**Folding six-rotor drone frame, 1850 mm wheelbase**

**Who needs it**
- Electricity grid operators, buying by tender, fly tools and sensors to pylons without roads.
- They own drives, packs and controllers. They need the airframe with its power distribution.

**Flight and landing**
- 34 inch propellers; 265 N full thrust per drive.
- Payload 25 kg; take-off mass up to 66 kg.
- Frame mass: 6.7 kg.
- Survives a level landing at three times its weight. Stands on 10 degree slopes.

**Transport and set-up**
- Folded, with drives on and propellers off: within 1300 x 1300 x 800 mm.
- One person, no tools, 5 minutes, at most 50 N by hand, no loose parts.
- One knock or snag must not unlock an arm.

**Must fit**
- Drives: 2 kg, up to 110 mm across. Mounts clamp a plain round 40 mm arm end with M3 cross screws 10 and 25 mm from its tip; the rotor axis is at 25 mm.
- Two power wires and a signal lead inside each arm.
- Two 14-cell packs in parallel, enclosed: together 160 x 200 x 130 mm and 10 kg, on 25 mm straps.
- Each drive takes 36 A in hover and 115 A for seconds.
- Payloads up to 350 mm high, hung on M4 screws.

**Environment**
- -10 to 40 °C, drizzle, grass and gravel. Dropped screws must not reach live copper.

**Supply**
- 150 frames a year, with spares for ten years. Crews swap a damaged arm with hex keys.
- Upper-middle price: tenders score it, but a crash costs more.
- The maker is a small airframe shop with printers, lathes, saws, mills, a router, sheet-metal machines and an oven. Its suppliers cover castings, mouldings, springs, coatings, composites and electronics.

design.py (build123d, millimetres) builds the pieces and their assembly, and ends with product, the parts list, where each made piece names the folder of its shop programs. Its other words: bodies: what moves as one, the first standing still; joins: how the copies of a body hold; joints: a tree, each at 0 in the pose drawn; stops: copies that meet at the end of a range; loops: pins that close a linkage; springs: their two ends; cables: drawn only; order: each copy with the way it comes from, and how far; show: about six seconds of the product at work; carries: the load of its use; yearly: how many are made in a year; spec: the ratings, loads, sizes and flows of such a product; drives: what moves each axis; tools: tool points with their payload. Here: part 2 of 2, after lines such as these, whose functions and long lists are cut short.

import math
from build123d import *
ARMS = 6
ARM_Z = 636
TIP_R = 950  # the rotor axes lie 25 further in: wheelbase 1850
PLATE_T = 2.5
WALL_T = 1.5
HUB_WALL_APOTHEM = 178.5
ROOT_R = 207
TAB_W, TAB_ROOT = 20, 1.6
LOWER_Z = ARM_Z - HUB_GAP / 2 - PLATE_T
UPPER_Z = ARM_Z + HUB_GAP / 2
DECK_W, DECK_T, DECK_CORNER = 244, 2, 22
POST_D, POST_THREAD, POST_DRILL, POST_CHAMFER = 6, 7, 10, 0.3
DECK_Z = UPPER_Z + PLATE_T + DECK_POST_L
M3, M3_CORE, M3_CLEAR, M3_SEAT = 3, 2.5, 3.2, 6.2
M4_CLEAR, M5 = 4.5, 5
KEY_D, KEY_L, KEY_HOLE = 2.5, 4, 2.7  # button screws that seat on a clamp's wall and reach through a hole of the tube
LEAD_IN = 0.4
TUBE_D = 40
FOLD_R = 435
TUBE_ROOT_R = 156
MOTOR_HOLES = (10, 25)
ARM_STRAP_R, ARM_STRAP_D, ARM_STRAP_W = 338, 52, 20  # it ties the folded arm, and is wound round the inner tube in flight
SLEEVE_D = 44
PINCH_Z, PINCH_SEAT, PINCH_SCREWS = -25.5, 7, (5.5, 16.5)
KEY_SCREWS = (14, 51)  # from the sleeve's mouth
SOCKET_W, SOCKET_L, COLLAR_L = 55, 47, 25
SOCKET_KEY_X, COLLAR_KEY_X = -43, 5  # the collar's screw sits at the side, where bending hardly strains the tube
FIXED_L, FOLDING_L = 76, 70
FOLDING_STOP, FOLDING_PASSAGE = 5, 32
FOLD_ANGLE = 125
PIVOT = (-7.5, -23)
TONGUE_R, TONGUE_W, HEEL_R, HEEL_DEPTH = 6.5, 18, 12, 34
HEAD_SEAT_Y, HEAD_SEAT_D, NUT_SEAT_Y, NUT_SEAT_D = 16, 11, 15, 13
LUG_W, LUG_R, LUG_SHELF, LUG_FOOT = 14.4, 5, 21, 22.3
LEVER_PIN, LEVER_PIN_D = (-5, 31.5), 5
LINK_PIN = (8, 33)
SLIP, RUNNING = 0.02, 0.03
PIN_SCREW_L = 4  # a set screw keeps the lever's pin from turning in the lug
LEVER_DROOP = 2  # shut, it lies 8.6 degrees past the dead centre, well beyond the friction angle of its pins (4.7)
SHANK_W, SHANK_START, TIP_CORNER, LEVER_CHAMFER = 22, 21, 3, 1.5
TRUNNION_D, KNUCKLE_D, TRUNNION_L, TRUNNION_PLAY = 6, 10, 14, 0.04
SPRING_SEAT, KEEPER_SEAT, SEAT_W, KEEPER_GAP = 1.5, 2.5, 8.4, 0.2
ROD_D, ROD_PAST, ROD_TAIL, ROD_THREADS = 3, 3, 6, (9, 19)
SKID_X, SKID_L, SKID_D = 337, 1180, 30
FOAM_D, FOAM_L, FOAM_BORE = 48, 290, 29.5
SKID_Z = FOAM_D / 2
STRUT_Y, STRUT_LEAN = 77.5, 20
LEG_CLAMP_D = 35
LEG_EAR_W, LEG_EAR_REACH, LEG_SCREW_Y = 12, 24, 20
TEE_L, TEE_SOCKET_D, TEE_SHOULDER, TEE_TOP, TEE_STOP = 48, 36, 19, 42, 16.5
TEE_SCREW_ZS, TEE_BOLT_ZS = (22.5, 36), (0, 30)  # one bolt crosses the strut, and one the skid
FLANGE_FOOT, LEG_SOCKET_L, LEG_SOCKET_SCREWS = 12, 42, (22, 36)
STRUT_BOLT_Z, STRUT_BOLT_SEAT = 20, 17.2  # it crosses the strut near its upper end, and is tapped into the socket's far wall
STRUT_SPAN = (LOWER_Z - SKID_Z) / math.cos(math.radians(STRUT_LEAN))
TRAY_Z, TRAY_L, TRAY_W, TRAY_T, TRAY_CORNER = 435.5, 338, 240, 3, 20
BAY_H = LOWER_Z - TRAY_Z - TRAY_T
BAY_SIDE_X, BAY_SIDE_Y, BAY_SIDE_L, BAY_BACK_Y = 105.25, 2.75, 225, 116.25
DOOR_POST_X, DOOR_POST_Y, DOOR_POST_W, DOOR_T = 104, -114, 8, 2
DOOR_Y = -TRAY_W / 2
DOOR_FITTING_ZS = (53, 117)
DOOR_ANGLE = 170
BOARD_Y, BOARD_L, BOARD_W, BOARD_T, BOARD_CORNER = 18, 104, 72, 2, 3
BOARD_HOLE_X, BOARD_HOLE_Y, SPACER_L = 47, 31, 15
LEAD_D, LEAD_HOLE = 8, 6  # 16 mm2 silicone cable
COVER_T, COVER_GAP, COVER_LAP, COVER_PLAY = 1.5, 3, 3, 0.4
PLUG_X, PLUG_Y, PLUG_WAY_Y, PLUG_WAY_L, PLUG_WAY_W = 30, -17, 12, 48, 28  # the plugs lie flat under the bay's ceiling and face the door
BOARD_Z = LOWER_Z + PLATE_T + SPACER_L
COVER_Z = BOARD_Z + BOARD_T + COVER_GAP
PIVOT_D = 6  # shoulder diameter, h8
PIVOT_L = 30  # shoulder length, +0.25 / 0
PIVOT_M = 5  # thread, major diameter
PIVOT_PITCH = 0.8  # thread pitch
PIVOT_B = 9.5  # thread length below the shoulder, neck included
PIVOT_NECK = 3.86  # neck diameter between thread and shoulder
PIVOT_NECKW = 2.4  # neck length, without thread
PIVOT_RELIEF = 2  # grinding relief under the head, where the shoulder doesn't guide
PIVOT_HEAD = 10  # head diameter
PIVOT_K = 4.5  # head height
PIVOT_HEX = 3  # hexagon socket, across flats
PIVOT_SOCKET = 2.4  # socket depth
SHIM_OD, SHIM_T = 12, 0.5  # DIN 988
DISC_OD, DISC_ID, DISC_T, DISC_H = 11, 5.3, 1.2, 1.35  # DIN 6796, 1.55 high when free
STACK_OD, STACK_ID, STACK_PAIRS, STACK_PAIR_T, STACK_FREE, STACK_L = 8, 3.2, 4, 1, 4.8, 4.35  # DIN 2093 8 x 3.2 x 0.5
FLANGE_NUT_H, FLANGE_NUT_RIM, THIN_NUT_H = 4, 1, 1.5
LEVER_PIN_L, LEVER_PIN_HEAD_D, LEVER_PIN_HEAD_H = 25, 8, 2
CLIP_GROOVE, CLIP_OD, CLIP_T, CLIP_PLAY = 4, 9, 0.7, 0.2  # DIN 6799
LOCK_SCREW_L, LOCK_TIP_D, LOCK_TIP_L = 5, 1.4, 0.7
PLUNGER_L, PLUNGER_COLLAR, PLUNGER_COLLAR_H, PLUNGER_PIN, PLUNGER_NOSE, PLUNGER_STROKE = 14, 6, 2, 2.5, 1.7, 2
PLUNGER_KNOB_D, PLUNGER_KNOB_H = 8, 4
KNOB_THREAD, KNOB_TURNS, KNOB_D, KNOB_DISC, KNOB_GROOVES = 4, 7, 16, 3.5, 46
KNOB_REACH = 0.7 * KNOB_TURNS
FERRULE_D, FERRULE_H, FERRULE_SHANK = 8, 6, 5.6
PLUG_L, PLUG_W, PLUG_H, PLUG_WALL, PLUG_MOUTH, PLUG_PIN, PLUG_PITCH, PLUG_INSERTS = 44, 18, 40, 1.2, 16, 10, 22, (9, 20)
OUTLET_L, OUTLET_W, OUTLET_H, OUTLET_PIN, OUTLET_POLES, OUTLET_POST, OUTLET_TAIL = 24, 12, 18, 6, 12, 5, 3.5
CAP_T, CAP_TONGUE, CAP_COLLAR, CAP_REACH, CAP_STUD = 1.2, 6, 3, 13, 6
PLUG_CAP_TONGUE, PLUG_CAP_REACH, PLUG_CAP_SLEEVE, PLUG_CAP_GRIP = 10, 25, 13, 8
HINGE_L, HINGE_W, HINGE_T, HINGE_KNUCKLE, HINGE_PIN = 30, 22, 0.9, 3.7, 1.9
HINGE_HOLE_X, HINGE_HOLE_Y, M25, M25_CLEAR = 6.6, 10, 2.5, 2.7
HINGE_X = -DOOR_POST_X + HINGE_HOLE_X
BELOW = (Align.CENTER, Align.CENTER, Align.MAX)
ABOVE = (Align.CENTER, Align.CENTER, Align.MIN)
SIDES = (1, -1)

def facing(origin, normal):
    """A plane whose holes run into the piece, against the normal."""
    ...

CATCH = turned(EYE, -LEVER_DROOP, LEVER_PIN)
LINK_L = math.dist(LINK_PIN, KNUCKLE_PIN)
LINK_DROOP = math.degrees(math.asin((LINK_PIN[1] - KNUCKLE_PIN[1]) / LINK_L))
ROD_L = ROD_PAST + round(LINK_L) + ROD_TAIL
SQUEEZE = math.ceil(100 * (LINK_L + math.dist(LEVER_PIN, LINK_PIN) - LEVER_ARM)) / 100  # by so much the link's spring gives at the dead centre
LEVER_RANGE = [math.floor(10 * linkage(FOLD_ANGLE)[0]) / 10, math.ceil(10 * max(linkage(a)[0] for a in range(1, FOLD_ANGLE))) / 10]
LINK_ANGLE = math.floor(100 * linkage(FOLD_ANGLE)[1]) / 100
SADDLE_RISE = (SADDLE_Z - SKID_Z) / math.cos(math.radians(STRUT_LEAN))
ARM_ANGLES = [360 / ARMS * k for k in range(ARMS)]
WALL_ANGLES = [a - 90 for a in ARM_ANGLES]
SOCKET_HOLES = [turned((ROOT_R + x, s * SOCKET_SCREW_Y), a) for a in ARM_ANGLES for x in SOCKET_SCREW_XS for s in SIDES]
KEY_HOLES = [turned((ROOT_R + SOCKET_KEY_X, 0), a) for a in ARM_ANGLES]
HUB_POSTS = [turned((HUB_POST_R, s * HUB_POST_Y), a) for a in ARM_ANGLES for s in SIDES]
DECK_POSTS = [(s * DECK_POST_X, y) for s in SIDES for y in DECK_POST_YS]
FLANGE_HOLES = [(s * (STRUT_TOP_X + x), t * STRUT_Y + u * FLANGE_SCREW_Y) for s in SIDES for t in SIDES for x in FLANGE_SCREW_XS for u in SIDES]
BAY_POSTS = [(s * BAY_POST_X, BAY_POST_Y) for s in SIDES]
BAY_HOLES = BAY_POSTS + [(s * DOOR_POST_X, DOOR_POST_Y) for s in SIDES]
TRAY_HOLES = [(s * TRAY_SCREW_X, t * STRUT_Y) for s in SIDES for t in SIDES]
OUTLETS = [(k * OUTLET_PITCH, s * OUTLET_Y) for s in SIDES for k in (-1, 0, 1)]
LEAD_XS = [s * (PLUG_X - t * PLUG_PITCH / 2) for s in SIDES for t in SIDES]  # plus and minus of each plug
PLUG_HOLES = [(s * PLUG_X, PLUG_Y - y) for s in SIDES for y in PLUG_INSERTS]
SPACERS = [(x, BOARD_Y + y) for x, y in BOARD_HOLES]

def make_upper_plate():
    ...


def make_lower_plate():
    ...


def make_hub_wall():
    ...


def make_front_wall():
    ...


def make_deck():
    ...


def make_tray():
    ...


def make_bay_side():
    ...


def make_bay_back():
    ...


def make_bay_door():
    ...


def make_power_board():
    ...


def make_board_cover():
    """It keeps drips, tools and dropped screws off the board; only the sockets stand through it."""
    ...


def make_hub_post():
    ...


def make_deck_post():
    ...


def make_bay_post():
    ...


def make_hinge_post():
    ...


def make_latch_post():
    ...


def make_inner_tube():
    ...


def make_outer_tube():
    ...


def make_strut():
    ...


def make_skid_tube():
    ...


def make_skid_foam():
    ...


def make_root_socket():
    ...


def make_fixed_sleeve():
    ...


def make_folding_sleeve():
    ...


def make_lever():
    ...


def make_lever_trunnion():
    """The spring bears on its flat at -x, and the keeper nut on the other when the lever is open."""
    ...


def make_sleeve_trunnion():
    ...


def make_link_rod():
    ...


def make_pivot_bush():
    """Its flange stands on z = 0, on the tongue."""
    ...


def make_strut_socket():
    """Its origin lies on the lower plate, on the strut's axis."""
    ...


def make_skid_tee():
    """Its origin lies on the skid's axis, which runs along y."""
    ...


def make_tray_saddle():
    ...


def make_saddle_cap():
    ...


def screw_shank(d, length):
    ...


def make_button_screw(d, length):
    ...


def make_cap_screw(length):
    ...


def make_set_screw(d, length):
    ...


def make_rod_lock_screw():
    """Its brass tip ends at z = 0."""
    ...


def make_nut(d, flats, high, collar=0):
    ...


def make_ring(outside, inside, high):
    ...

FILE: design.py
def make_spring_nut():
    nut = make_nut(M3, 5.5, FLANGE_NUT_H)
    with BuildPart() as flanged:
        Cylinder(STACK_OD / 2, FLANGE_NUT_RIM, align=ABOVE)
        Hole(M3 / 2)
        add(nut)
    return flanged.part


def make_pivot_screw():
    down = (Align.CENTER, Align.CENTER, Align.MAX)
    with BuildPart() as screw:
        with Locations((0, 0, PIVOT_L + PIVOT_K)):
            Cylinder(PIVOT_HEAD / 2, PIVOT_K, align=down)
        chamfer(screw.edges().group_by(Axis.Z)[-1], 0.04 * PIVOT_HEAD)
        with BuildSketch(Plane.XY.offset(PIVOT_L + PIVOT_K)):
            RegularPolygon(PIVOT_HEX / 2, 6, major_radius=False)
        extrude(amount=-PIVOT_SOCKET, mode=Mode.SUBTRACT)
        with Locations((0, 0, PIVOT_L)):
            Cylinder(0.47 * PIVOT_D, PIVOT_RELIEF, align=down)
        with Locations((0, 0, PIVOT_L - PIVOT_RELIEF)):
            Cylinder(PIVOT_D / 2, PIVOT_L - PIVOT_RELIEF, align=down)  # the ground shoulder
        chamfer(screw.edges().group_by(Axis.Z)[0], 0.03 * PIVOT_D)
        Cylinder(PIVOT_NECK / 2, PIVOT_NECKW, align=down)
        with Locations((0, 0, -PIVOT_NECKW)):
            Cylinder(PIVOT_M / 2, PIVOT_B - PIVOT_NECKW, align=down)  # the thread, at its major diameter
        chamfer(screw.edges().group_by(Axis.Z)[0], 0.6 * PIVOT_PITCH)
    return screw.part


def make_lever_pin():
    """Its head stands on z = 0."""
    with BuildPart() as pin:
        Cylinder(LEVER_PIN_HEAD_D / 2, LEVER_PIN_HEAD_H, align=ABOVE)
        Cylinder(LEVER_PIN_D / 2, LEVER_PIN_L, align=BELOW)
        ends = pin.edges().filter_by(GeomType.CIRCLE).sort_by(Axis.Z)
        chamfer([ends[0], ends[-1]], LEAD_IN)
        with BuildSketch(Plane.XY.offset(-SHANK_W - CLIP_PLAY)):
            Circle(LEVER_PIN_D)
            Circle(CLIP_GROOVE / 2, mode=Mode.SUBTRACT)
        extrude(amount=-CLIP_T - 0.05, mode=Mode.SUBTRACT)
    return pin.part


def make_pin_clip():
    with BuildPart() as clip:
        with BuildSketch():
            Circle(CLIP_OD / 2)
            Circle(CLIP_GROOVE / 2, mode=Mode.SUBTRACT)
            Rectangle(CLIP_OD, 0.83 * CLIP_GROOVE, align=(Align.MIN, Align.CENTER), mode=Mode.SUBTRACT)
        extrude(amount=CLIP_T)
    return clip.part


def make_disc_spring():
    """As tightened."""
    with BuildPart() as spring:
        with BuildSketch(Plane.XZ):
            Polygon((DISC_OD / 2, 0), (DISC_OD / 2, DISC_T), (DISC_ID / 2, DISC_H), (DISC_ID / 2, DISC_H - DISC_T), align=None)
        revolve(axis=Axis.Z)
    return spring.part


def make_link_spring():
    """As fitted: nested pairs of discs, set against each other, with their rims at both ends."""
    pitch = STACK_L / STACK_PAIRS
    cone, inner, outer = pitch - STACK_PAIR_T, STACK_ID / 2, STACK_OD / 2
    with BuildPart() as stack:
        with BuildSketch(Plane.XZ):
            Polygon((inner, 0), (outer, 0), (outer, STACK_L), (inner, STACK_L), align=None)
            for k in range(STACK_PAIRS + 1):
                gape, shut = (outer, inner + LEAD_IN) if k % 2 else (inner, outer - LEAD_IN)
                rise = math.copysign(cone, gape - shut)
                Polygon((shut, k * pitch), (gape, k * pitch - rise), (gape, k * pitch + rise), align=None, mode=Mode.SUBTRACT)
        revolve(axis=Axis.Z)
    return stack.part


def keyed_shell(length, width):
    """A connector's outline, with two cut corners that key it."""
    with BuildSketch() as shell:
        Rectangle(length, width)
        chamfer(shell.vertices().group_by(Axis.X)[0], width / 4)
        fillet(shell.vertices().group_by(Axis.X)[-1], TAB_ROOT)
    return shell.sketch


def make_battery_plug():
    """The leads leave its back at z = 0, plus at +x; two threaded inserts lie in each broad side."""
    shell = keyed_shell(PLUG_L, PLUG_W)
    with BuildPart() as plug:
        extrude(shell, PLUG_H)
        with BuildSketch(Plane.XY.offset(PLUG_H)):
            add(shell)
            offset(amount=-PLUG_WALL)
        extrude(amount=-PLUG_MOUTH, mode=Mode.SUBTRACT)
        with GridLocations(PLUG_PITCH, 0, 2, 1):
            Cylinder(PLUG_PIN / 2, PLUG_H - 2, align=ABOVE)
        with Locations(*[facing((0, s * PLUG_W / 2, z), (0, s, 0)) for s in SIDES for z in PLUG_INSERTS]):
            Hole(M3 / 2, POST_THREAD)
    return plug.part


def make_drive_socket():
    """It stands on the board at z = 0; its live contacts lie sunk in the shell."""
    shell = keyed_shell(OUTLET_L, OUTLET_W)
    with BuildPart() as socket:
        extrude(shell, OUTLET_H)
        with GridLocations(OUTLET_POLES, 0, 2, 1):
            Cylinder(OUTLET_POST / 2, OUTLET_TAIL, align=BELOW)
            with Locations((0, 0, OUTLET_H)):
                Hole(OUTLET_PIN / 2, 2 * OUTLET_PIN)
    return socket.part


def make_socket_cap():
    """Soft, with z = 0 on the socket's mouth: two studs close the contacts, and a tongue ties the lid to a collar round the shell."""
    shell = keyed_shell(OUTLET_L, OUTLET_W)
    with BuildPart() as cap:
        with Locations((0, 0, -CAP_REACH)):
            Box(OUTLET_L + 2 * CAP_T, OUTLET_W + 2 * CAP_T, CAP_COLLAR, align=ABOVE)
        with Locations((0, (OUTLET_W + CAP_T) / 2, -CAP_REACH)):
            Box(CAP_TONGUE, CAP_T, CAP_REACH + CAP_T, align=ABOVE)
        extrude(shell, -2 * CAP_REACH, mode=Mode.SUBTRACT)
        Box(OUTLET_L, OUTLET_W + 2 * CAP_T, CAP_T, align=ABOVE)
        with GridLocations(OUTLET_POLES, 0, 2, 1):
            Cylinder(OUTLET_PIN / 2, CAP_STUD, align=BELOW)
    return cap.part


def make_plug_cap():
    """Soft, with z = 0 on the plug's mouth: two sleeves grip the pins, and a tongue is screwed to the shell's lower side."""
    with BuildPart() as cap:
        with Locations((0, -CAP_T, 0)):
            Box(PLUG_L, PLUG_W, CAP_T, align=ABOVE)
        with Locations((0, -(PLUG_W + CAP_T) / 2, CAP_T)):
            Box(PLUG_CAP_TONGUE, CAP_T, PLUG_CAP_REACH + CAP_T, align=BELOW)
        with GridLocations(PLUG_PITCH, 0, 2, 1):
            Cylinder(PLUG_CAP_SLEEVE / 2, PLUG_CAP_GRIP, align=BELOW)
            with Locations((0, 0, -2)):
                Cylinder(PLUG_PIN / 2, PLUG_CAP_GRIP, align=BELOW, mode=Mode.SUBTRACT)
        with Locations(facing((0, -PLUG_W / 2 - CAP_T, PLUG_INSERTS[1] - PLUG_H), (0, -1, 0))):
            Hole(M3_CLEAR / 2, 2 * CAP_T)
    return cap.part


def make_index_plunger_body():
    """Its collar stands on z = 0."""
    shank = screw_shank(M5, PLUNGER_L)
    with BuildPart() as body:
        with BuildSketch():
            RegularPolygon(PLUNGER_COLLAR / 2, 6, major_radius=False)
        extrude(amount=PLUNGER_COLLAR_H)
        add(shank)
        Hole(PLUNGER_PIN / 2 + RUNNING)
    return body.part


def make_index_plunger_pin():
    with BuildPart() as pin:
        with Locations((0, 0, PLUNGER_COLLAR_H)):
            Cylinder(PLUNGER_KNOB_D / 2, PLUNGER_KNOB_H, align=ABOVE)
            chamfer(pin.edges().filter_by(GeomType.CIRCLE), LEAD_IN)
            Cylinder(PLUNGER_PIN / 2, PLUNGER_COLLAR_H + LUG_W + PLUNGER_NOSE, align=BELOW)
        chamfer(pin.edges().sort_by(Axis.Z)[0], POST_CHAMFER)
    return pin.part


def make_thumb_screw():
    """z = 0 lies on the door."""
    shank = screw_shank(KNOB_THREAD, FERRULE_H + DOOR_T + KNOB_REACH)
    with BuildPart() as screw:
        with Locations((0, 0, FERRULE_H)):
            Cylinder(KNOB_D / 2, KNOB_DISC, align=ABOVE)
            chamfer(screw.edges().filter_by(GeomType.CIRCLE), LEAD_IN)
            with PolarLocations(KNOB_D / 2, KNOB_GROOVES):
                Box(0.5, 0.5, KNOB_DISC, rotation=(0, 0, 45), align=ABOVE, mode=Mode.SUBTRACT)
            add(shank)
    return screw.part


def make_thumb_screw_ferrule():
    """Its knurled shank is pressed into the door, and it keeps the screw when that is undone."""
    with BuildPart() as ferrule:
        Cylinder(FERRULE_D / 2, FERRULE_H, align=ABOVE)
        Cylinder(FERRULE_SHANK / 2, DOOR_T, align=BELOW)
        Hole(KNOB_THREAD / 2 + RUNNING)
    return ferrule.part


def make_hinge_leaf(side):
    """Side -1 is the fixed leaf, with the outer knuckles and the pin."""
    third = HINGE_L / 3
    with BuildPart() as leaf:
        with Locations((side * (HINGE_W + HINGE_KNUCKLE + 0.4) / 4, 0, 0)):
            Box((HINGE_W - HINGE_KNUCKLE - 0.4) / 2, HINGE_L, HINGE_T, align=ABOVE)
        for y, wide in [(0, third - 0.15)] if side > 0 else [(-third, third), (third, third)]:
            with Locations((side * HINGE_KNUCKLE / 2, y, 0)):
                Box(HINGE_KNUCKLE - 0.4, wide, HINGE_T, align=ABOVE)
            with Locations(facing((0, y, HINGE_KNUCKLE / 2), (0, 1, 0))):
                Cylinder(HINGE_KNUCKLE / 2, wide)
        with Locations(facing((0, 0, HINGE_KNUCKLE / 2), (0, 1, 0))):
            Cylinder(HINGE_PIN / 2 + (RUNNING if side > 0 else 0), HINGE_L, mode=Mode.SUBTRACT if side > 0 else Mode.ADD)
        with Locations(*[(side * HINGE_HOLE_X, s * HINGE_HOLE_Y) for s in SIDES]):
            Hole(M25_CLEAR / 2)
    return leaf.part


# Places

ALONG_X, TO_LEFT, TO_RIGHT, DOWN, UPRIGHT = Rot(0, 90, 0), Rot(-90, 0, 0), Rot(90, 0, 0), Rot(180, 0, 0), Rot(90, 0, 0)
ARM = [Pos(0, 0, ARM_Z) * Rot(0, 0, a) for a in ARM_ANGLES]
ROOT = [arm * Pos(ROOT_R, 0, 0) for arm in ARM]
FOLD = [arm * Pos(FOLD_R, 0, 0) for arm in ARM]
LINK = [fold * Pos(LINK_PIN[0], 0, LINK_PIN[1]) * Rot(0, LINK_DROOP, 0) for fold in FOLD]
WALL = [Pos(0, 0, ARM_Z) * Rot(0, 0, a + 90) * Pos(0, WALL_T / 2 - HUB_WALL_APOTHEM, 0) * UPRIGHT for a in WALL_ANGLES]
KNUCKLE = [link * Pos(LINK_L, 0, 0) for link in LINK]
SKID = [Rot(0, 0, a) * Pos(SKID_X, 0, SKID_Z) * Rot(0, -STRUT_LEAN, 0) for a in (0, 180)]
LEG = [skid * Pos(0, s * STRUT_Y, 0) for skid in SKID for s in SIDES]
LEG_TOP = [leg * Pos(0, 0, STRUT_SPAN) for leg in LEG]
SADDLE = [leg * Pos(0, 0, SADDLE_RISE) for leg in LEG]
TEE_BOLT = [leg * Pos(0, 0, z) * ALONG_X for leg in LEG for z in TEE_BOLT_ZS]
BOARD = Pos(0, BOARD_Y, BOARD_Z)
PLUG = [Pos(s * PLUG_X, PLUG_Y, LOWER_Z - PLUG_W / 2) * UPRIGHT * Rot(0, 0, 90 + s * 90) for s in SIDES]  # plus inward
PLUG_CAP = [Pos(s * PLUG_X, PLUG_Y - PLUG_H, LOWER_Z - PLUG_W / 2) * UPRIGHT for s in SIDES]
BAY = Pos(0, 0, TRAY_Z + TRAY_T)
BAY_WALL = BAY * Pos(0, 0, BAY_H / 2)
DOOR_HINGE = [BAY * Pos(HINGE_X, DOOR_Y, z) * UPRIGHT for z in DOOR_FITTING_ZS]
DOOR_KNOB = [BAY * Pos(DOOR_POST_X, DOOR_Y, z) * UPRIGHT for z in DOOR_FITTING_ZS]


def across(point, y):
    """On a hinge: at a point of its side view, y to one side, with z pointing to that side."""
    return Pos(point[0], y, point[1]) * (TO_LEFT if y > 0 else TO_RIGHT)


def over(points, z):
    return [Pos(x, y, z) for x, y in points]


def under(points, z):
    return [place * DOWN for place in over(points, z)]


PLATE_SCREWS = {
    "sockets below": under(SOCKET_HOLES, LOWER_Z),
    "posts below": under(HUB_POSTS, LOWER_Z),
    "spacers": under(SPACERS, LOWER_Z),
    "plugs": over(PLUG_HOLES, LOWER_Z + PLATE_T),
    "plug caps": under([(s * PLUG_X, PLUG_Y - PLUG_INSERTS[1]) for s in SIDES], LOWER_Z - PLUG_W - CAP_T),
    "flanges": over(FLANGE_HOLES, LOWER_Z + PLATE_T),
    "bay top": over(BAY_HOLES, LOWER_Z + PLATE_T),
    "bay foot": under(BAY_HOLES, TRAY_Z),
    "saddles": over(TRAY_HOLES, TRAY_Z + TRAY_T),
    "deck foot": under(DECK_POSTS, UPPER_Z),
    "sockets above": over(SOCKET_HOLES, UPPER_Z + PLATE_T),
    "posts above": over(HUB_POSTS, UPPER_Z + PLATE_T),
    "deck": over(DECK_POSTS, DECK_Z + DECK_T),
}
SLEEVE_SCREWS = {
    **{("root", k): [root * across((COLLAR_L - x, PINCH_Z), PINCH_SEAT) for x in PINCH_SCREWS] for k, root in enumerate(ROOT)},
    **{("fixed", k): [fold * across((x - FIXED_L, PINCH_Z), PINCH_SEAT) for x in PINCH_SCREWS] for k, fold in enumerate(FOLD)},
    **{("folding", k): [fold * across((FOLDING_L - x, PINCH_Z), PINCH_SEAT) for x in PINCH_SCREWS] for k, fold in enumerate(FOLD)},
}
TUBE_SCREWS = {
    **{("root", k): [root * across((COLLAR_KEY_X, 0), SLEEVE_D / 2)] for k, root in enumerate(ROOT)},
    **{("fixed", k, s): [fold * across((x - FIXED_L, 0), s * SLEEVE_D / 2) for x in KEY_SCREWS] for k, fold in enumerate(FOLD) for s in SIDES},
    **{("folding", k, s): [fold * across((FOLDING_L - x, 0), s * SLEEVE_D / 2) for x in KEY_SCREWS] for k, fold in enumerate(FOLD) for s in SIDES},
}
LEG_SCREWS = {
    **{("socket", k): [top * Pos(LEG_EAR_W / 2, -LEG_SCREW_Y, -z) * ALONG_X for z in LEG_SOCKET_SCREWS] for k, top in enumerate(LEG_TOP)},
    **{("saddle", k): [saddle * Pos(LEG_EAR_W / 2, s * LEG_SCREW_Y, 0) * ALONG_X for s in SIDES] for k, saddle in enumerate(SADDLE)},
    **{("tee", k): [leg * Pos(LEG_EAR_W / 2, s * LEG_SCREW_Y, z) * ALONG_X for s in SIDES for z in TEE_SCREW_ZS] for k, leg in enumerate(LEG)},
}
HINGE_SCREWS = {side: [hinge * Pos(side * HINGE_HOLE_X, s * HINGE_HOLE_Y, HINGE_T) for hinge in DOOR_HINGE for s in SIDES] for side in SIDES}


def every(table):
    return [place for places in table.values() for place in places]


if __name__ == "__main__":
    hub_wall, hub_post, deck_post, bay_post, bay_side = make_hub_wall(), make_hub_post(), make_deck_post(), make_bay_post(), make_bay_side()
    root_socket, inner_tube, outer_tube = make_root_socket(), make_inner_tube(), make_outer_tube()
    fixed_sleeve, folding_sleeve, lever, link_rod = make_fixed_sleeve(), make_folding_sleeve(), make_lever(), make_link_rod()
    sleeve_trunnion, lever_trunnion = make_sleeve_trunnion(), make_lever_trunnion()
    strut_socket, strut, skid_tee, skid_tube, skid_foam = make_strut_socket(), make_strut(), make_skid_tee(), make_skid_tube(), make_skid_foam()
    tray_saddle, saddle_cap = make_tray_saddle(), make_saddle_cap()
    pivot_bush, pivot_pin, lever_pin, pin_clip = make_pivot_bush(), make_pivot_screw(), make_lever_pin(), make_pin_clip()
    plate_screw, key_screw, board_screw = make_button_screw(M3, 8), make_button_screw(M3, 10), make_button_screw(M3, 12)
    hinge_screw, tube_screw = make_button_screw(M25, 6), make_button_screw(KEY_D, KEY_L)
    pin_screw, rod_lock_screw = make_set_screw(M3, PIN_SCREW_L), make_rod_lock_screw()
    sleeve_screw, leg_screw, tee_bolt, strut_bolt = make_cap_screw(14), make_cap_screw(12), make_cap_screw(40), make_cap_screw(35)
    lock_nut, hinge_nut, pivot_nut = make_nut(M3, 5.5, 2.4, 1.6), make_nut(M25, 5, 2), make_nut(M5, 8, 4.7, 1.5)
    spring_nut, keeper_nut, link_spring, disc_spring = make_spring_nut(), make_nut(M3, 5.5, THIN_NUT_H), make_link_spring(), make_disc_spring()
    pivot_shim, spacer, cover_spacer = make_ring(SHIM_OD, PIVOT_D, SHIM_T), make_ring(POST_D, M3, SPACER_L), make_ring(POST_D, M3_CLEAR, COVER_GAP)
    plunger_body, plunger_pin, thumb_screw, ferrule = make_index_plunger_body(), make_index_plunger_pin(), make_thumb_screw(), make_thumb_screw_ferrule()
    battery_plug, drive_socket = make_battery_plug(), make_drive_socket()
    plug_cap, socket_cap, arm_strap = make_plug_cap(), make_socket_cap(), make_ring(ARM_STRAP_D, TUBE_D, ARM_STRAP_W)
    fixed_leaf, moving_leaf = make_hinge_leaf(-1), make_hinge_leaf(1)
    assembly = Compound(children=[
        Pos(0, 0, LOWER_Z) * make_lower_plate(),  # Lower plate-1
        Pos(0, 0, UPPER_Z) * make_upper_plate(),  # Upper plate-1
        WALL[0] * make_front_wall(),  # Front wall-1
        *[place * hub_wall for place in WALL[1:]],  # Hub wall
        *[place * hub_post for place in over(HUB_POSTS, LOWER_Z + PLATE_T)],  # Hub post
        *[place * deck_post for place in over(DECK_POSTS, UPPER_Z + PLATE_T)],  # Deck post
        Pos(0, 0, DECK_Z) * make_deck(),  # Deck-1
        *[place * spacer for place in over(SPACERS, LOWER_Z + PLATE_T)],  # Board spacer
        BOARD * make_power_board(),  # Power board-1
        *[BOARD * place * drive_socket for place in over(OUTLETS, BOARD_T)],  # Drive socket
        *[BOARD * place * socket_cap for place in over(OUTLETS, BOARD_T + OUTLET_H)],  # Socket cap
        *[place * cover_spacer for place in over(SPACERS, BOARD_Z + BOARD_T)],  # Cover spacer
        Pos(0, BOARD_Y, COVER_Z) * make_board_cover(),  # Board cover-1
        *[place * board_screw for place in over(SPACERS, COVER_Z + COVER_T)],  # Board screw
        *[place * battery_plug for place in PLUG],  # Battery plug
        *[place * plug_cap for place in PLUG_CAP],  # Plug cap
        *[root * root_socket for root in ROOT],  # Root socket
        *[arm * Pos(TUBE_ROOT_R, 0, 0) * ALONG_X * inner_tube for arm in ARM],  # Inner tube
        *[arm * Pos(ARM_STRAP_R, 0, 0) * ALONG_X * arm_strap for arm in ARM],  # Arm strap
        *[fold * fixed_sleeve for fold in FOLD],  # Fixed sleeve
        *[fold * folding_sleeve for fold in FOLD],  # Folding sleeve
        *[fold * Pos(FOLDING_STOP, 0, 0) * ALONG_X * outer_tube for fold in FOLD],  # Outer tube
        *[fold * across(PIVOT, HEAD_SEAT_Y) * Pos(0, 0, -PIVOT_L) * pivot_pin for fold in FOLD],  # Pivot pin
        *[fold * across(PIVOT, s * TONGUE_W / 2) * pivot_bush for fold in FOLD for s in SIDES],  # Pivot bush
        *[fold * across(PIVOT, -NUT_SEAT_Y) * pivot_shim for fold in FOLD],  # Pivot shim
        *[fold * across(PIVOT, -NUT_SEAT_Y - SHIM_T) * disc_spring for fold in FOLD],  # Disc spring
        *[fold * across(PIVOT, -NUT_SEAT_Y - SHIM_T - DISC_H) * pivot_nut for fold in FOLD],  # Pivot nut
        *[fold * Pos(LEVER_PIN[0], 0, LEVER_PIN[1]) * Rot(0, LEVER_DROOP, 0) * lever for fold in FOLD],  # Lever
        *[fold * across(LEVER_PIN, SHANK_W / 2) * lever_pin for fold in FOLD],  # Lever pin
        *[fold * across(LEVER_PIN, -SHANK_W / 2 - CLIP_PLAY) * pin_clip for fold in FOLD],  # Pin clip
        *[fold * Pos(LEVER_PIN[0] - LEVER_PIN_D / 2 - PIN_SCREW_L, 0, LEVER_PIN[1]) * ALONG_X * DOWN * pin_screw for fold in FOLD],  # Pin screw
        *[link * Pos(-ROD_PAST, 0, 0) * ALONG_X * link_rod for link in LINK],  # Link rod
        *[link * TO_LEFT * sleeve_trunnion for link in LINK],  # Sleeve trunnion
        *[link * Pos(0, ROD_D / 2, 0) * TO_LEFT * rod_lock_screw for link in LINK],  # Rod lock screw
        *[knuckle * TO_LEFT * lever_trunnion for knuckle in KNUCKLE],  # Lever trunnion
        *[knuckle * Pos(-SPRING_SEAT, 0, 0) * ALONG_X * DOWN * link_spring for knuckle in KNUCKLE],  # Link spring
        *[knuckle * Pos(-SPRING_SEAT - STACK_L, 0, 0) * ALONG_X * DOWN * spring_nut for knuckle in KNUCKLE],  # Spring nut
        *[knuckle * Pos(KEEPER_SEAT + KEEPER_GAP, 0, 0) * ALONG_X * keeper_nut for knuckle in KNUCKLE],  # Keeper nut
        *[fold * across(CATCH, -LUG_W / 2) * plunger_body for fold in FOLD],  # Index plunger body
        *[fold * across(CATCH, -LUG_W / 2) * plunger_pin for fold in FOLD],  # Index plunger pin
        *[top * strut_socket for top in LEG_TOP],  # Strut socket
        *[leg * Pos(0, 0, TEE_STOP) * Rot(0, 0, 90) * strut for leg in LEG],  # Strut
        *[top * Pos(STRUT_BOLT_SEAT, 0, -STRUT_BOLT_Z) * ALONG_X * strut_bolt for top in LEG_TOP],  # Strut bolt
        *[leg * skid_tee for leg in LEG],  # Skid tee
        *[skid * Pos(0, -SKID_L / 2, 0) * TO_LEFT * Rot(0, 0, 90) * skid_tube for skid in SKID],  # Skid tube
        *[skid * across((0, 0), s * (SKID_L / 2 - FOAM_L)) * skid_foam for skid in SKID for s in SIDES],  # Skid foam
        Pos(0, 0, TRAY_Z) * make_tray(),  # Tray-1
        *[saddle * tray_saddle for saddle in SADDLE],  # Tray saddle
        *[saddle * saddle_cap for saddle in SADDLE],  # Saddle cap
        *[BAY_WALL * Pos(s * BAY_SIDE_X - WALL_T / 2, BAY_SIDE_Y, 0) * Rot(0, 0, 90) * UPRIGHT * bay_side for s in SIDES],  # Bay side
        BAY_WALL * Pos(0, BAY_BACK_Y + WALL_T / 2, 0) * UPRIGHT * make_bay_back(),  # Bay back-1
        *[BAY * place * bay_post for place in over(BAY_POSTS, 0)],  # Bay post
        BAY * Pos(-DOOR_POST_X, DOOR_POST_Y, 0) * make_hinge_post(),  # Hinge post-1
        BAY * Pos(DOOR_POST_X, DOOR_POST_Y, 0) * make_latch_post(),  # Latch post-1
        BAY * Pos(0, DOOR_Y + DOOR_T, 0) * UPRIGHT * make_bay_door(),  # Bay door-1
        *[hinge * fixed_leaf for hinge in DOOR_HINGE],  # Hinge fixed leaf
        *[hinge * moving_leaf for hinge in DOOR_HINGE],  # Hinge moving leaf
        *[knob * thumb_screw for knob in DOOR_KNOB],  # Thumb screw
        *[knob * ferrule for knob in DOOR_KNOB],  # Thumb screw ferrule
        *[place * hinge_screw for place in every(HINGE_SCREWS)],  # Hinge screw
        *[place * Pos(0, 0, -HINGE_T - DOOR_T) * DOWN * hinge_nut for place in HINGE_SCREWS[1]],  # Hinge nut
        *[place * plate_screw for place in every(PLATE_SCREWS)],  # Plate screw
        *[place * key_screw for place in over(KEY_HOLES, UPPER_Z + PLATE_T)],  # Key screw
        *[place * sleeve_screw for place in every(SLEEVE_SCREWS)],  # Sleeve screw
        *[place * tube_screw for place in every(TUBE_SCREWS)],  # Tube screw
        *[place * leg_screw for place in every(LEG_SCREWS)],  # Leg screw
        *[bolt * Pos(0, 0, LEG_CLAMP_D / 2) * tee_bolt for bolt in TEE_BOLT],  # Tee bolt
        *[bolt * DOWN * Pos(0, 0, LEG_CLAMP_D / 2) * lock_nut for bolt in TEE_BOLT],  # Lock nut
    ])


def copies(piece, count, first=1):
    return [f"{piece}-{n}" for n in range(first, first + count)]


def those(piece, table, *keys):
    """The copies of a screw that stand under some keys of its table."""
    roles = [key for key, places in table.items() for _ in places]
    return [f"{piece}-{n}" for n, role in enumerate(roles, 1) if role in keys]


def point(place, x=0, y=0, z=0):
    return [round(v, 4) for v in (place * Pos(x, y, z)).position]


def way(place, x=0, y=0, z=0):
    return [round(v, 6) for v in (place * Pos(x, y, z)).position - place.position]


def put(names, direction, travel):
    return {"put": [names] if isinstance(names, str) else names, "from": direction, "travel": travel}


def made(name, material, finish, **more):
    return {name: {"folder": name.lower().replace(" ", "_"), "material": material, "finish": finish, **more}}


def thread(male, d, pitch, start, end):
    return {"male": male, "d": d, "pitch": pitch, "from": start, "to": end}


CARBON = "phenolic laminate"
CARBON_SHEET = "carbon fibre sheet, T300 3K twill prepreg in epoxy, Tg 120 C, plies 0/90 and +-45 in turn, 45 GPa, 450 MPa"
CARBON_TUBE = "roll-wrapped carbon fibre tube, T700 prepreg in epoxy, Tg 120 C, plies 90/0/0/+45/-45/0/0/90 under 3K twill, 85 GPa, 600 MPa, outside +-0.03"
ALLOY = "aluminium 6061-T6"
STAINLESS, ROD_STEEL, BRONZE, COVER_PLASTIC = "stainless steel 303", "stainless steel 420", "phosphor bronze", "PC V0"
CARBON_LOOK, ANODISED, BLACK_STEEL = "#26272b plastic", "#1c1d20 anodised", "blackened steel"
UP, FROM_BELOW, FRONT, BACK = [0, 0, 1], [0, 0, -1], [0, -1, 0], [0, 1, 0]
PLUNGER = "mini index plunger M5 x 14, pin 2.5, travel 2, knob 8, steel, 3 to 8 N"
CAPTIVE_SCREW = "captive panel screw M4, knurled head 16, with press-in ferrule for 2 mm laminate, locking patch"
DOOR_HINGE_UNIT = "butt hinge 30 x 22 x 0.9, black steel, plain holes"

pieces = {}
for name in ("Lower plate", "Upper plate", "Front wall", "Hub wall", "Deck", "Tray", "Bay side", "Bay back", "Bay door"):
    pieces |= made(name, CARBON, CARBON_LOOK, stock=CARBON_SHEET)
for name in ("Inner tube", "Outer tube", "Strut", "Skid tube"):
    pieces |= made(name, CARBON, CARBON_LOOK, stock=CARBON_TUBE)
for name in ("Hub post", "Deck post", "Bay post", "Hinge post", "Latch post", "Root socket", "Fixed sleeve", "Folding sleeve", "Lever", "Strut socket", "Skid tee", "Tray saddle", "Saddle cap"):
    pieces |= made(name, ALLOY, ANODISED)
pieces |= made("Skid foam", "foam", "black foam") | made("Power board", "FR4", "green plastic") | made("Board cover", COVER_PLASTIC, "clear")
pieces |= made("Link rod", ROD_STEEL, BLACK_STEEL, threads=[thread(True, ROD_D, 0.5, [0, 0, 0], [0, 0, ROD_THREADS[0]]), thread(True, ROD_D, 0.5, [0, 0, ROD_L - ROD_THREADS[1]], [0, 0, ROD_L])])
pieces |= made("Sleeve trunnion", STAINLESS, BLACK_STEEL, threads=[thread(False, ROD_D, 0.5, [-TRUNNION_D / 2, 0, 0], [TRUNNION_D / 2, 0, 0])])
pieces |= made("Lever trunnion", STAINLESS, BLACK_STEEL) | made("Pivot bush", BRONZE, "bronze")
# Screws and plain nuts are set with medium thread locker: M2.5 with 0.3 N m, M3 with 0.7 N m, and the plate screws (10.9) in the root sockets
# with 1.2 N m. Their friction then holds 2.4 kN a plate, against 1.5 kN in hover; at full thrust, 3.6 kN, the shanks bear on the carbon with 80 MPa at most
for name, size in (("Plate screw", "ISO7380 M3x8"), ("Key screw", "ISO7380 M3x10"), ("Board screw", "ISO7380 M3x12"), ("Hinge screw", "ISO7380 M2.5x6"), ("Tube screw", "ISO7380 M2.5x4"),
                   ("Sleeve screw", "ISO4762 M3x14"), ("Leg screw", "ISO4762 M3x12"), ("Tee bolt", "ISO4762 M3x40"), ("Strut bolt", "ISO4762 M3x35"), ("Pin screw", "ISO4026 M3x4"), ("Pin clip", "DIN6799 4"),
                   ("Lock nut", "ISO10511 M3"), ("Pivot nut", "ISO7040 M5"), ("Hinge nut", "ISO4032 M2.5"), ("Keeper nut", "ISO4035 M3")):
    pieces[name] = {"bought": size, "finish": BLACK_STEEL}
pieces |= {
    "Pivot pin": {"bought": "shoulder screw 6 x 30, M5, ISO 7379, 12.9", "material": "alloy steel 12.9", "finish": BLACK_STEEL, "grams": 10.4,
                  "threads": [thread(True, PIVOT_M, PIVOT_PITCH, [0, 0, -PIVOT_NECKW], [0, 0, -PIVOT_B])]},
    "Pivot shim": {"bought": "shim ring 6 x 12 x 0.5, steel, DIN 988", "material": "steel strip, cold rolled", "finish": BLACK_STEEL, "grams": 0.333},
    "Disc spring": {"bought": "conical spring washer DIN 6796, 5.3 x 11 x 1.2, 8.2 kN", "material": "spring steel", "finish": BLACK_STEEL, "grams": 0.69},
    "Lever pin": {"bought": "headed pin 5 h7 x 25, grooved for a clip, hardened", "material": "hardened steel, 50 HRC", "finish": BLACK_STEEL, "grams": 4.6},
    "Link spring": {"bought": f"disc spring stack DIN 2093, 8 x 3.2 x 0.5, four nested pairs, free length {STACK_FREE}, 1200 N/mm", "material": "spring steel 51CrV4", "finish": BLACK_STEEL, "grams": 1.33},
    "Spring nut": {"bought": "flange lock nut M3, all metal, flange 8, class 8", "material": "steel", "finish": BLACK_STEEL, "grams": 0.8, "threads": [thread(False, M3, 0.5, [0, 0, 0], [0, 0, FLANGE_NUT_H])]},
    "Rod lock screw": {"bought": "set screw with brass tip M3 x 5, socket 1.5", "material": "steel, 45H", "finish": BLACK_STEEL, "grams": 0.17,
                       "threads": [thread(True, M3, 0.5, [0, 0, LOCK_TIP_L], [0, 0, LOCK_SCREW_L])]},
    "Index plunger body": {"bought": PLUNGER, "material": "mild steel", "finish": BLACK_STEEL, "grams": 2, "threads": [thread(True, M5, 0.8, [0, 0, 0], [0, 0, -PLUNGER_L])]},
    "Index plunger pin": {"bought": PLUNGER, "material": "hardened steel", "finish": BLACK_STEEL, "grams": 2.6},
    "Battery plug": {"bought": "battery plug, male, 2 poles, 10 mm pins, keyed, anti-spark, panel mount, 200 A, 400 A for 30 s", "material": "brass", "finish": "black plastic", "grams": 45,
                     "threads": [thread(False, M3, 0.5, [0, s * PLUG_W / 2, z], [0, s * (PLUG_W / 2 - POST_THREAD), z]) for s in SIDES for z in PLUG_INSERTS]},  # brass pins in a nylon shell
    "Drive socket": {"bought": "power socket, female, 2 poles, 6 mm contacts, keyed, board mount, 60 A, 120 A for 30 s", "material": "brass", "finish": "yellow plastic", "grams": 10},
    "Board spacer": {"bought": "aluminium round spacer M3 x 15, threaded, outside 6", "material": "aluminium", "finish": ANODISED, "grams": 0.9, "threads": [thread(False, M3, 0.5, [0, 0, 0], [0, 0, SPACER_L])]},
    "Cover spacer": {"bought": "round spacer M3 x 3, bore 3.2, outside 6, nylon", "material": "PA6", "finish": "white plastic", "grams": 0.07},
    "Socket cap": {"bought": "dust cap for the drive socket, silicone, lid tied to a collar", "material": "silicone rubber", "finish": "red rubber", "grams": 1.3},
    "Plug cap": {"bought": "dust cap for the battery plug, silicone, with a tongue for an M3 screw", "material": "silicone rubber", "finish": "red rubber", "grams": 2.8},
    "Arm strap": {"bought": "hook and loop strap 20 x 550, with sewn eye and buckle", "material": "PA6", "finish": "black plastic", "grams": 9},
    "Thumb screw": {"bought": CAPTIVE_SCREW, "material": STAINLESS, "finish": "stainless steel", "grams": 6.7, "threads": [thread(True, KNOB_THREAD, 0.7, [0, 0, -DOOR_T], [0, 0, -DOOR_T - KNOB_REACH])]},
    "Thumb screw ferrule": {"bought": CAPTIVE_SCREW, "material": STAINLESS, "finish": "stainless steel", "grams": 2},
    "Hinge fixed leaf": {"bought": DOOR_HINGE_UNIT, "material": "mild steel", "finish": BLACK_STEEL, "grams": 3.7},
    "Hinge moving leaf": {"bought": DOOR_HINGE_UNIT, "material": "mild steel", "finish": BLACK_STEEL, "grams": 2.7},
}

# Electrics: the frame is sold without drives, controller and batteries. Its one rail is the buyer's two 14 cell packs in parallel (58.8 V full, 49 V spent).
# A 66 kg hover takes 10.6 kW, 216 A from spent packs; full thrust takes 690 A, for seconds.
#   each pack: battery plug (200 A, 400 A for 30 s) and two 16 mm2 leads to the board: 108 A in hover, 345 A at full thrust
#   each drive: socket on the board (60 A, 120 A for 30 s): 36 A in hover, 115 A at full thrust. Its own lead runs through tubes and hinge
# The board is varnished after soldering, and resin covers the joints under it. As on other multirotors the rail has no fuse, which would stop all rotors.
BATTERY_VOLTS, SAGGED_VOLTS, DRIVE_PEAK_AMPS = 58.8, 45, 115
cables = [{"d": LEAD_D, "finish": colour, "through": [["frame", [x, BOARD_Y, BOARD_Z], FROM_BELOW], ["frame", [x, PLUG_Y, LOWER_Z - PLUG_W / 2], FRONT]]}
          for x, colour in zip(LEAD_XS, ("red rubber", "black rubber") * 2)]

bodies, joins = {"frame": ["Lower plate-1"]}, [[socket, "Power board-1", "solder"] for socket in copies("Drive socket", ARMS)]
joins += [[f"{cap}-{n}", f"{unit}-{n}", "press"] for cap, unit, count in (("Socket cap", "Drive socket", ARMS), ("Plug cap", "Battery plug", 2)) for n in range(1, count + 1)]
joints, stops, loops, springs, arm_steps, leg_steps = [], [], [], [], [], []

for k, fold in enumerate(FOLD):
    n = k + 1
    fixed, folding, lever_copy, rod, catch = f"Fixed sleeve-{n}", f"Folding sleeve-{n}", f"Lever-{n}", f"Link rod-{n}", f"Index plunger pin-{n}"
    bushes = copies("Pivot bush", 2, 2 * k + 1)
    out, inward, left, right = way(fold, x=1), way(fold, x=-1), way(fold, y=1), way(fold, y=-1)
    along_link = way(LINK[k], x=1)
    bodies[f"outer arm {n}"] = [folding, f"Outer tube-{n}", f"Index plunger body-{n}", *bushes, *those("Sleeve screw", SLEEVE_SCREWS, ("folding", k)), *those("Tube screw", TUBE_SCREWS, *[("folding", k, s) for s in SIDES])]
    bodies[f"lever {n}"] = [lever_copy]
    bodies[f"link {n}"] = [f"Lever trunnion-{n}", f"Link spring-{n}"]
    bodies[f"rod {n}"] = [rod, f"Sleeve trunnion-{n}", f"Rod lock screw-{n}", f"Spring nut-{n}", f"Keeper nut-{n}"]
    bodies[f"catch {n}"] = [catch]
    joins += [[f"Inner tube-{n}", f"Root socket-{n}", "clamp"], [f"Inner tube-{n}", fixed, "clamp"], [f"Outer tube-{n}", folding, "clamp"],
              *[[bush, folding, "press"] for bush in bushes], [f"Arm strap-{n}", f"Inner tube-{n}", "press"]]
    unlocked = {f"catch {n}": PLUNGER_STROKE, f"rod {n}": SQUEEZE}
    joints += [
        {"name": f"catch {n}", "type": "slide", "on": f"outer arm {n}", "moves": f"catch {n}", "at": point(fold, CATCH[0], -LUG_W / 2, CATCH[1]), "axis": right, "range": [0, PLUNGER_STROKE]},
        {"name": f"fold {n}", "type": "hinge", "on": "frame", "moves": f"outer arm {n}", "at": point(fold, PIVOT[0], 0, PIVOT[1]), "axis": left, "range": [0, FOLD_ANGLE], "after": unlocked, "holds_by": [bushes[0], fixed]},
        {"name": f"lever {n}", "type": "hinge", "on": "frame", "moves": f"lever {n}", "at": point(fold, LEVER_PIN[0], 0, LEVER_PIN[1]), "axis": right, "range": LEVER_RANGE, "after": unlocked, "holds_by": [catch, lever_copy]},
        {"name": f"link {n}", "type": "hinge", "on": f"lever {n}", "moves": f"link {n}", "at": point(KNUCKLE[k]), "axis": right, "range": [0, LINK_ANGLE], "after": unlocked, "holds_by": [bushes[0], fixed]},
        {"name": f"rod {n}", "type": "slide", "on": f"link {n}", "moves": f"rod {n}", "at": point(KNUCKLE[k]), "axis": along_link, "range": [-KEEPER_GAP, STACK_L - STACK_PAIRS * STACK_PAIR_T],
         "after": {f"catch {n}": PLUNGER_STROKE, f"link {n}": LINK_ANGLE / 2}},
    ]
    loops.append({"between": [f"rod {n}", f"outer arm {n}"], "at": point(LINK[k]), "axis": left})
    stops += [{"joint": f"fold {n}", "at": FOLD_ANGLE, "between": [folding, fixed]}, {"joint": f"link {n}", "at": 0, "between": [lever_copy, folding]}]
    springs.append({"copy": f"Link spring-{n}", "from": [f"link {n}", point(KNUCKLE[k], -SPRING_SEAT)], "to": [f"rod {n}", point(KNUCKLE[k], -SPRING_SEAT - STACK_L)]})
    arm_steps += [
        {"group": f"lever {n}", "steps": [{"put": [lever_copy]}, put(f"Lever trunnion-{n}", left, 20)]},
        {"group": f"rod {n}", "steps": [{"put": [rod]}, put(f"Spring nut-{n}", along_link, 20)]},
        {"group": f"outer half {n}", "steps": [
            {"put": [folding]}, put(bushes[0], left, 25), put(bushes[1], right, 25),
            put(f"Sleeve trunnion-{n}", left, 30), put(f"@rod {n}", along_link, 80), put(f"Rod lock screw-{n}", left, 10), put(f"Link spring-{n}", along_link, 15)]},
        {"group": f"arm {n}", "steps": [
            {"put": [fixed]}, put(f"@outer half {n}", out, 30), put(f"Pivot pin-{n}", left, 50),
            put(f"Pivot shim-{n}", right, 15), put(f"Disc spring-{n}", right, 15), put(f"Pivot nut-{n}", right, 15),
            {"put": [f"@lever {n}"], "path": [[8 * v for v in along_link], [0, 0, 30]]}, put(f"Lever pin-{n}", left, 40), put(f"Pin clip-{n}", inward, 10),
            put(f"Pin screw-{n}", inward, 15), put(f"Keeper nut-{n}", along_link, 30), put([f"Index plunger body-{n}", catch], right, 30),
            put(f"Inner tube-{n}", inward, 65), put(f"Outer tube-{n}", out, 110), put(f"Arm strap-{n}", inward, 205),
            *[put(those("Tube screw", TUBE_SCREWS, ("fixed", k, s), ("folding", k, s)), way(fold, y=s), 10) for s in SIDES],
            put(those("Sleeve screw", SLEEVE_SCREWS, ("fixed", k), ("folding", k)), left, 35)]},
        put(f"@arm {n}", out, 90), put(those("Tube screw", TUBE_SCREWS, ("root", k)), left, 10), put(those("Sleeve screw", SLEEVE_SCREWS, ("root", k)), left, 40),
    ]
for k, leg in enumerate(LEG):
    n, outward, down_strut = k + 1, way(leg, x=1), way(leg, z=-1)
    joins += [[f"Strut-{n}", f"{clamp}-{n}", "clamp"] for clamp in ("Strut socket", "Skid tee", "Tray saddle")] + [[f"Skid tube-{k // 2 + 1}", f"Skid tee-{n}", "clamp"], [f"Skid foam-{n}", f"Skid tube-{k // 2 + 1}", "press"]]
    leg_steps += [put(f"Strut-{n}", down_strut, 200), put(f"Strut bolt-{n}", outward, 40), put(f"Saddle cap-{n}", outward, 25), put(f"Skid tee-{n}", down_strut, 30),
                  put(those("Leg screw", LEG_SCREWS, ("socket", k), ("saddle", k)), outward, 25)]
for k, skid in enumerate(SKID):
    leg_steps += [put(f"Skid tube-{k + 1}", FRONT, 720), put(copies("Tee bolt", 4, 4 * k + 1), way(skid, x=1), 45), put(copies("Lock nut", 4, 4 * k + 1), way(skid, x=-1), 10),
                  put(those("Leg screw", LEG_SCREWS, ("tee", 2 * k), ("tee", 2 * k + 1)), way(skid, x=1), 25),
                  *[put(f"Skid foam-{2 * k + i + 1}", way(skid, y=s), FOAM_L + 5) for i, s in enumerate(SIDES)]]

bodies["door"] = ["Bay door-1", *copies("Hinge moving leaf", 2), *those("Hinge screw", HINGE_SCREWS, 1), *copies("Hinge nut", 4), *copies("Thumb screw ferrule", 2)]
joints.append({"name": "door", "type": "hinge", "on": "frame", "moves": "door", "at": point(DOOR_HINGE[0], z=HINGE_KNUCKLE / 2), "axis": FROM_BELOW, "range": [0, DOOR_ANGLE],
               "after": {"door screw 1": KNOB_TURNS * 360, "door screw 2": KNOB_TURNS * 360}, "holds_by": ["Thumb screw-1", "Latch post-1"]})
for n, knob in enumerate(DOOR_KNOB, 1):
    bodies[f"door screw {n}"] = [f"Thumb screw-{n}"]
    joins.append([f"Thumb screw ferrule-{n}", "Bay door-1", "press"])
    joints.append({"name": f"door screw {n}", "type": "screw", "on": "door", "moves": f"door screw {n}", "at": point(knob), "axis": FRONT, "pitch": 0.7, "range": [0, KNOB_TURNS * 360]})

plate_screws = lambda *keys: those("Plate screw", PLATE_SCREWS, *keys)
order = [
    {"put": ["Lower plate-1"]},
    put(copies("Strut socket", 4), FROM_BELOW, 20), put(plate_screws("flanges"), UP, 12),
    put(copies("Root socket", ARMS) + copies("Hub post", len(HUB_POSTS)) + copies("Board spacer", 4), UP, 20), put(plate_screws("sockets below", "posts below", "spacers"), FROM_BELOW, 12),
    {"group": "board", "steps": [{"put": ["Power board-1"]}, put(copies("Drive socket", ARMS), UP, 10)]}, put("@board", UP, 70),
    put(copies("Cover spacer", 4), UP, 10), put("Board cover-1", UP, 25), put(copies("Board screw", 4), UP, 15), put(copies("Socket cap", ARMS), UP, 20),
    put(copies("Battery plug", 2), FROM_BELOW, 20), put(plate_screws("plugs"), UP, 12),
    put(copies("Plug cap", 2), FRONT, 30), put(plate_screws("plug caps"), FROM_BELOW, 12),
    {"group": "bay", "steps": [
        {"put": ["Tray-1"]}, put(copies("Tray saddle", 4), FROM_BELOW, 20), put(plate_screws("saddles"), UP, 12),
        put(["Hinge post-1", "Latch post-1", *copies("Bay post", 2)], UP, 20), put(plate_screws("bay foot"), FROM_BELOW, 12), put(copies("Bay side", 2), UP, 175), put("Bay back-1", UP, 175)]},
    put("@bay", FROM_BELOW, 50), put(plate_screws("bay top"), UP, 12),
    put(["Front wall-1", *copies("Hub wall", ARMS - 1)], UP, 60),
    {"group": "lid", "steps": [{"put": ["Upper plate-1"]}, put(copies("Deck post", len(DECK_POSTS)), UP, 20), put(plate_screws("deck foot"), FROM_BELOW, 12)]},
    put("@lid", UP, 20), put(plate_screws("sockets above", "posts above"), UP, 12),
    *leg_steps,
    {"group": "door", "steps": [{"put": ["Bay door-1"]}, *[put([f"Hinge fixed leaf-{n}", f"Hinge moving leaf-{n}"], FRONT, 10) for n in (1, 2)],
                                put(those("Hinge screw", HINGE_SCREWS, 1), FRONT, 10), put(copies("Hinge nut", 4), BACK, 10),
                                *[put([f"Thumb screw ferrule-{n}", f"Thumb screw-{n}"], FRONT, 15) for n in (1, 2)]]},
    put("@door", FRONT, 30), put(those("Hinge screw", HINGE_SCREWS, -1), FRONT, 10),
    *arm_steps,
    put(copies("Key screw", ARMS), UP, 15),
    put("Deck-1", UP, 20), put(plate_screws("deck"), UP, 12),
]


def all_arms(**values):
    return {f"{joint} {n}": value for joint, value in values.items() for n in range(1, ARMS + 1)}


product = {
    "name": "Folding hexacopter frame, 1850 mm",
    "yearly": 150,
    "pieces": pieces,
    "bodies": bodies,
    "joins": joins,
    "joints": joints,
    "drives": [],  # sold bare: a hand moves every axis
    "stops": stops,
    "loops": loops,
    "springs": springs,
    "cables": cables,
    "order": order,
    "show": [{"move": all_arms(catch=PLUNGER_STROKE, rod=SQUEEZE, link=0), "seconds": 0.3}, {"move": all_arms(rod=SQUEEZE, link=LINK_ANGLE), "seconds": 2.7},
             {"move": all_arms(rod=SQUEEZE, link=0), "seconds": 2.7}, {"move": all_arms(catch=0, rod=0, link=0), "seconds": 0.3}],
    "tools": [{"on": "Tray-1", "at": [0, 0, TRAY_Z], "payload_kg": 25}],
    "carries": [{"on": ["Tray-1"], "newtons": 245}],
    "spec": {
        "size": [1900, None, 700],
        "grams": 6700,
        "loads": [
            {"on": "Outer tube-1", "newtons": 265, "way": UP, "at": [TIP_R - MOTOR_HOLES[1], 0, ARM_Z]},  # full thrust of a 34 inch drive
            {"on": "Upper plate-1", "newtons": 650, "way": FROM_BELOW},
        ],
    },
}
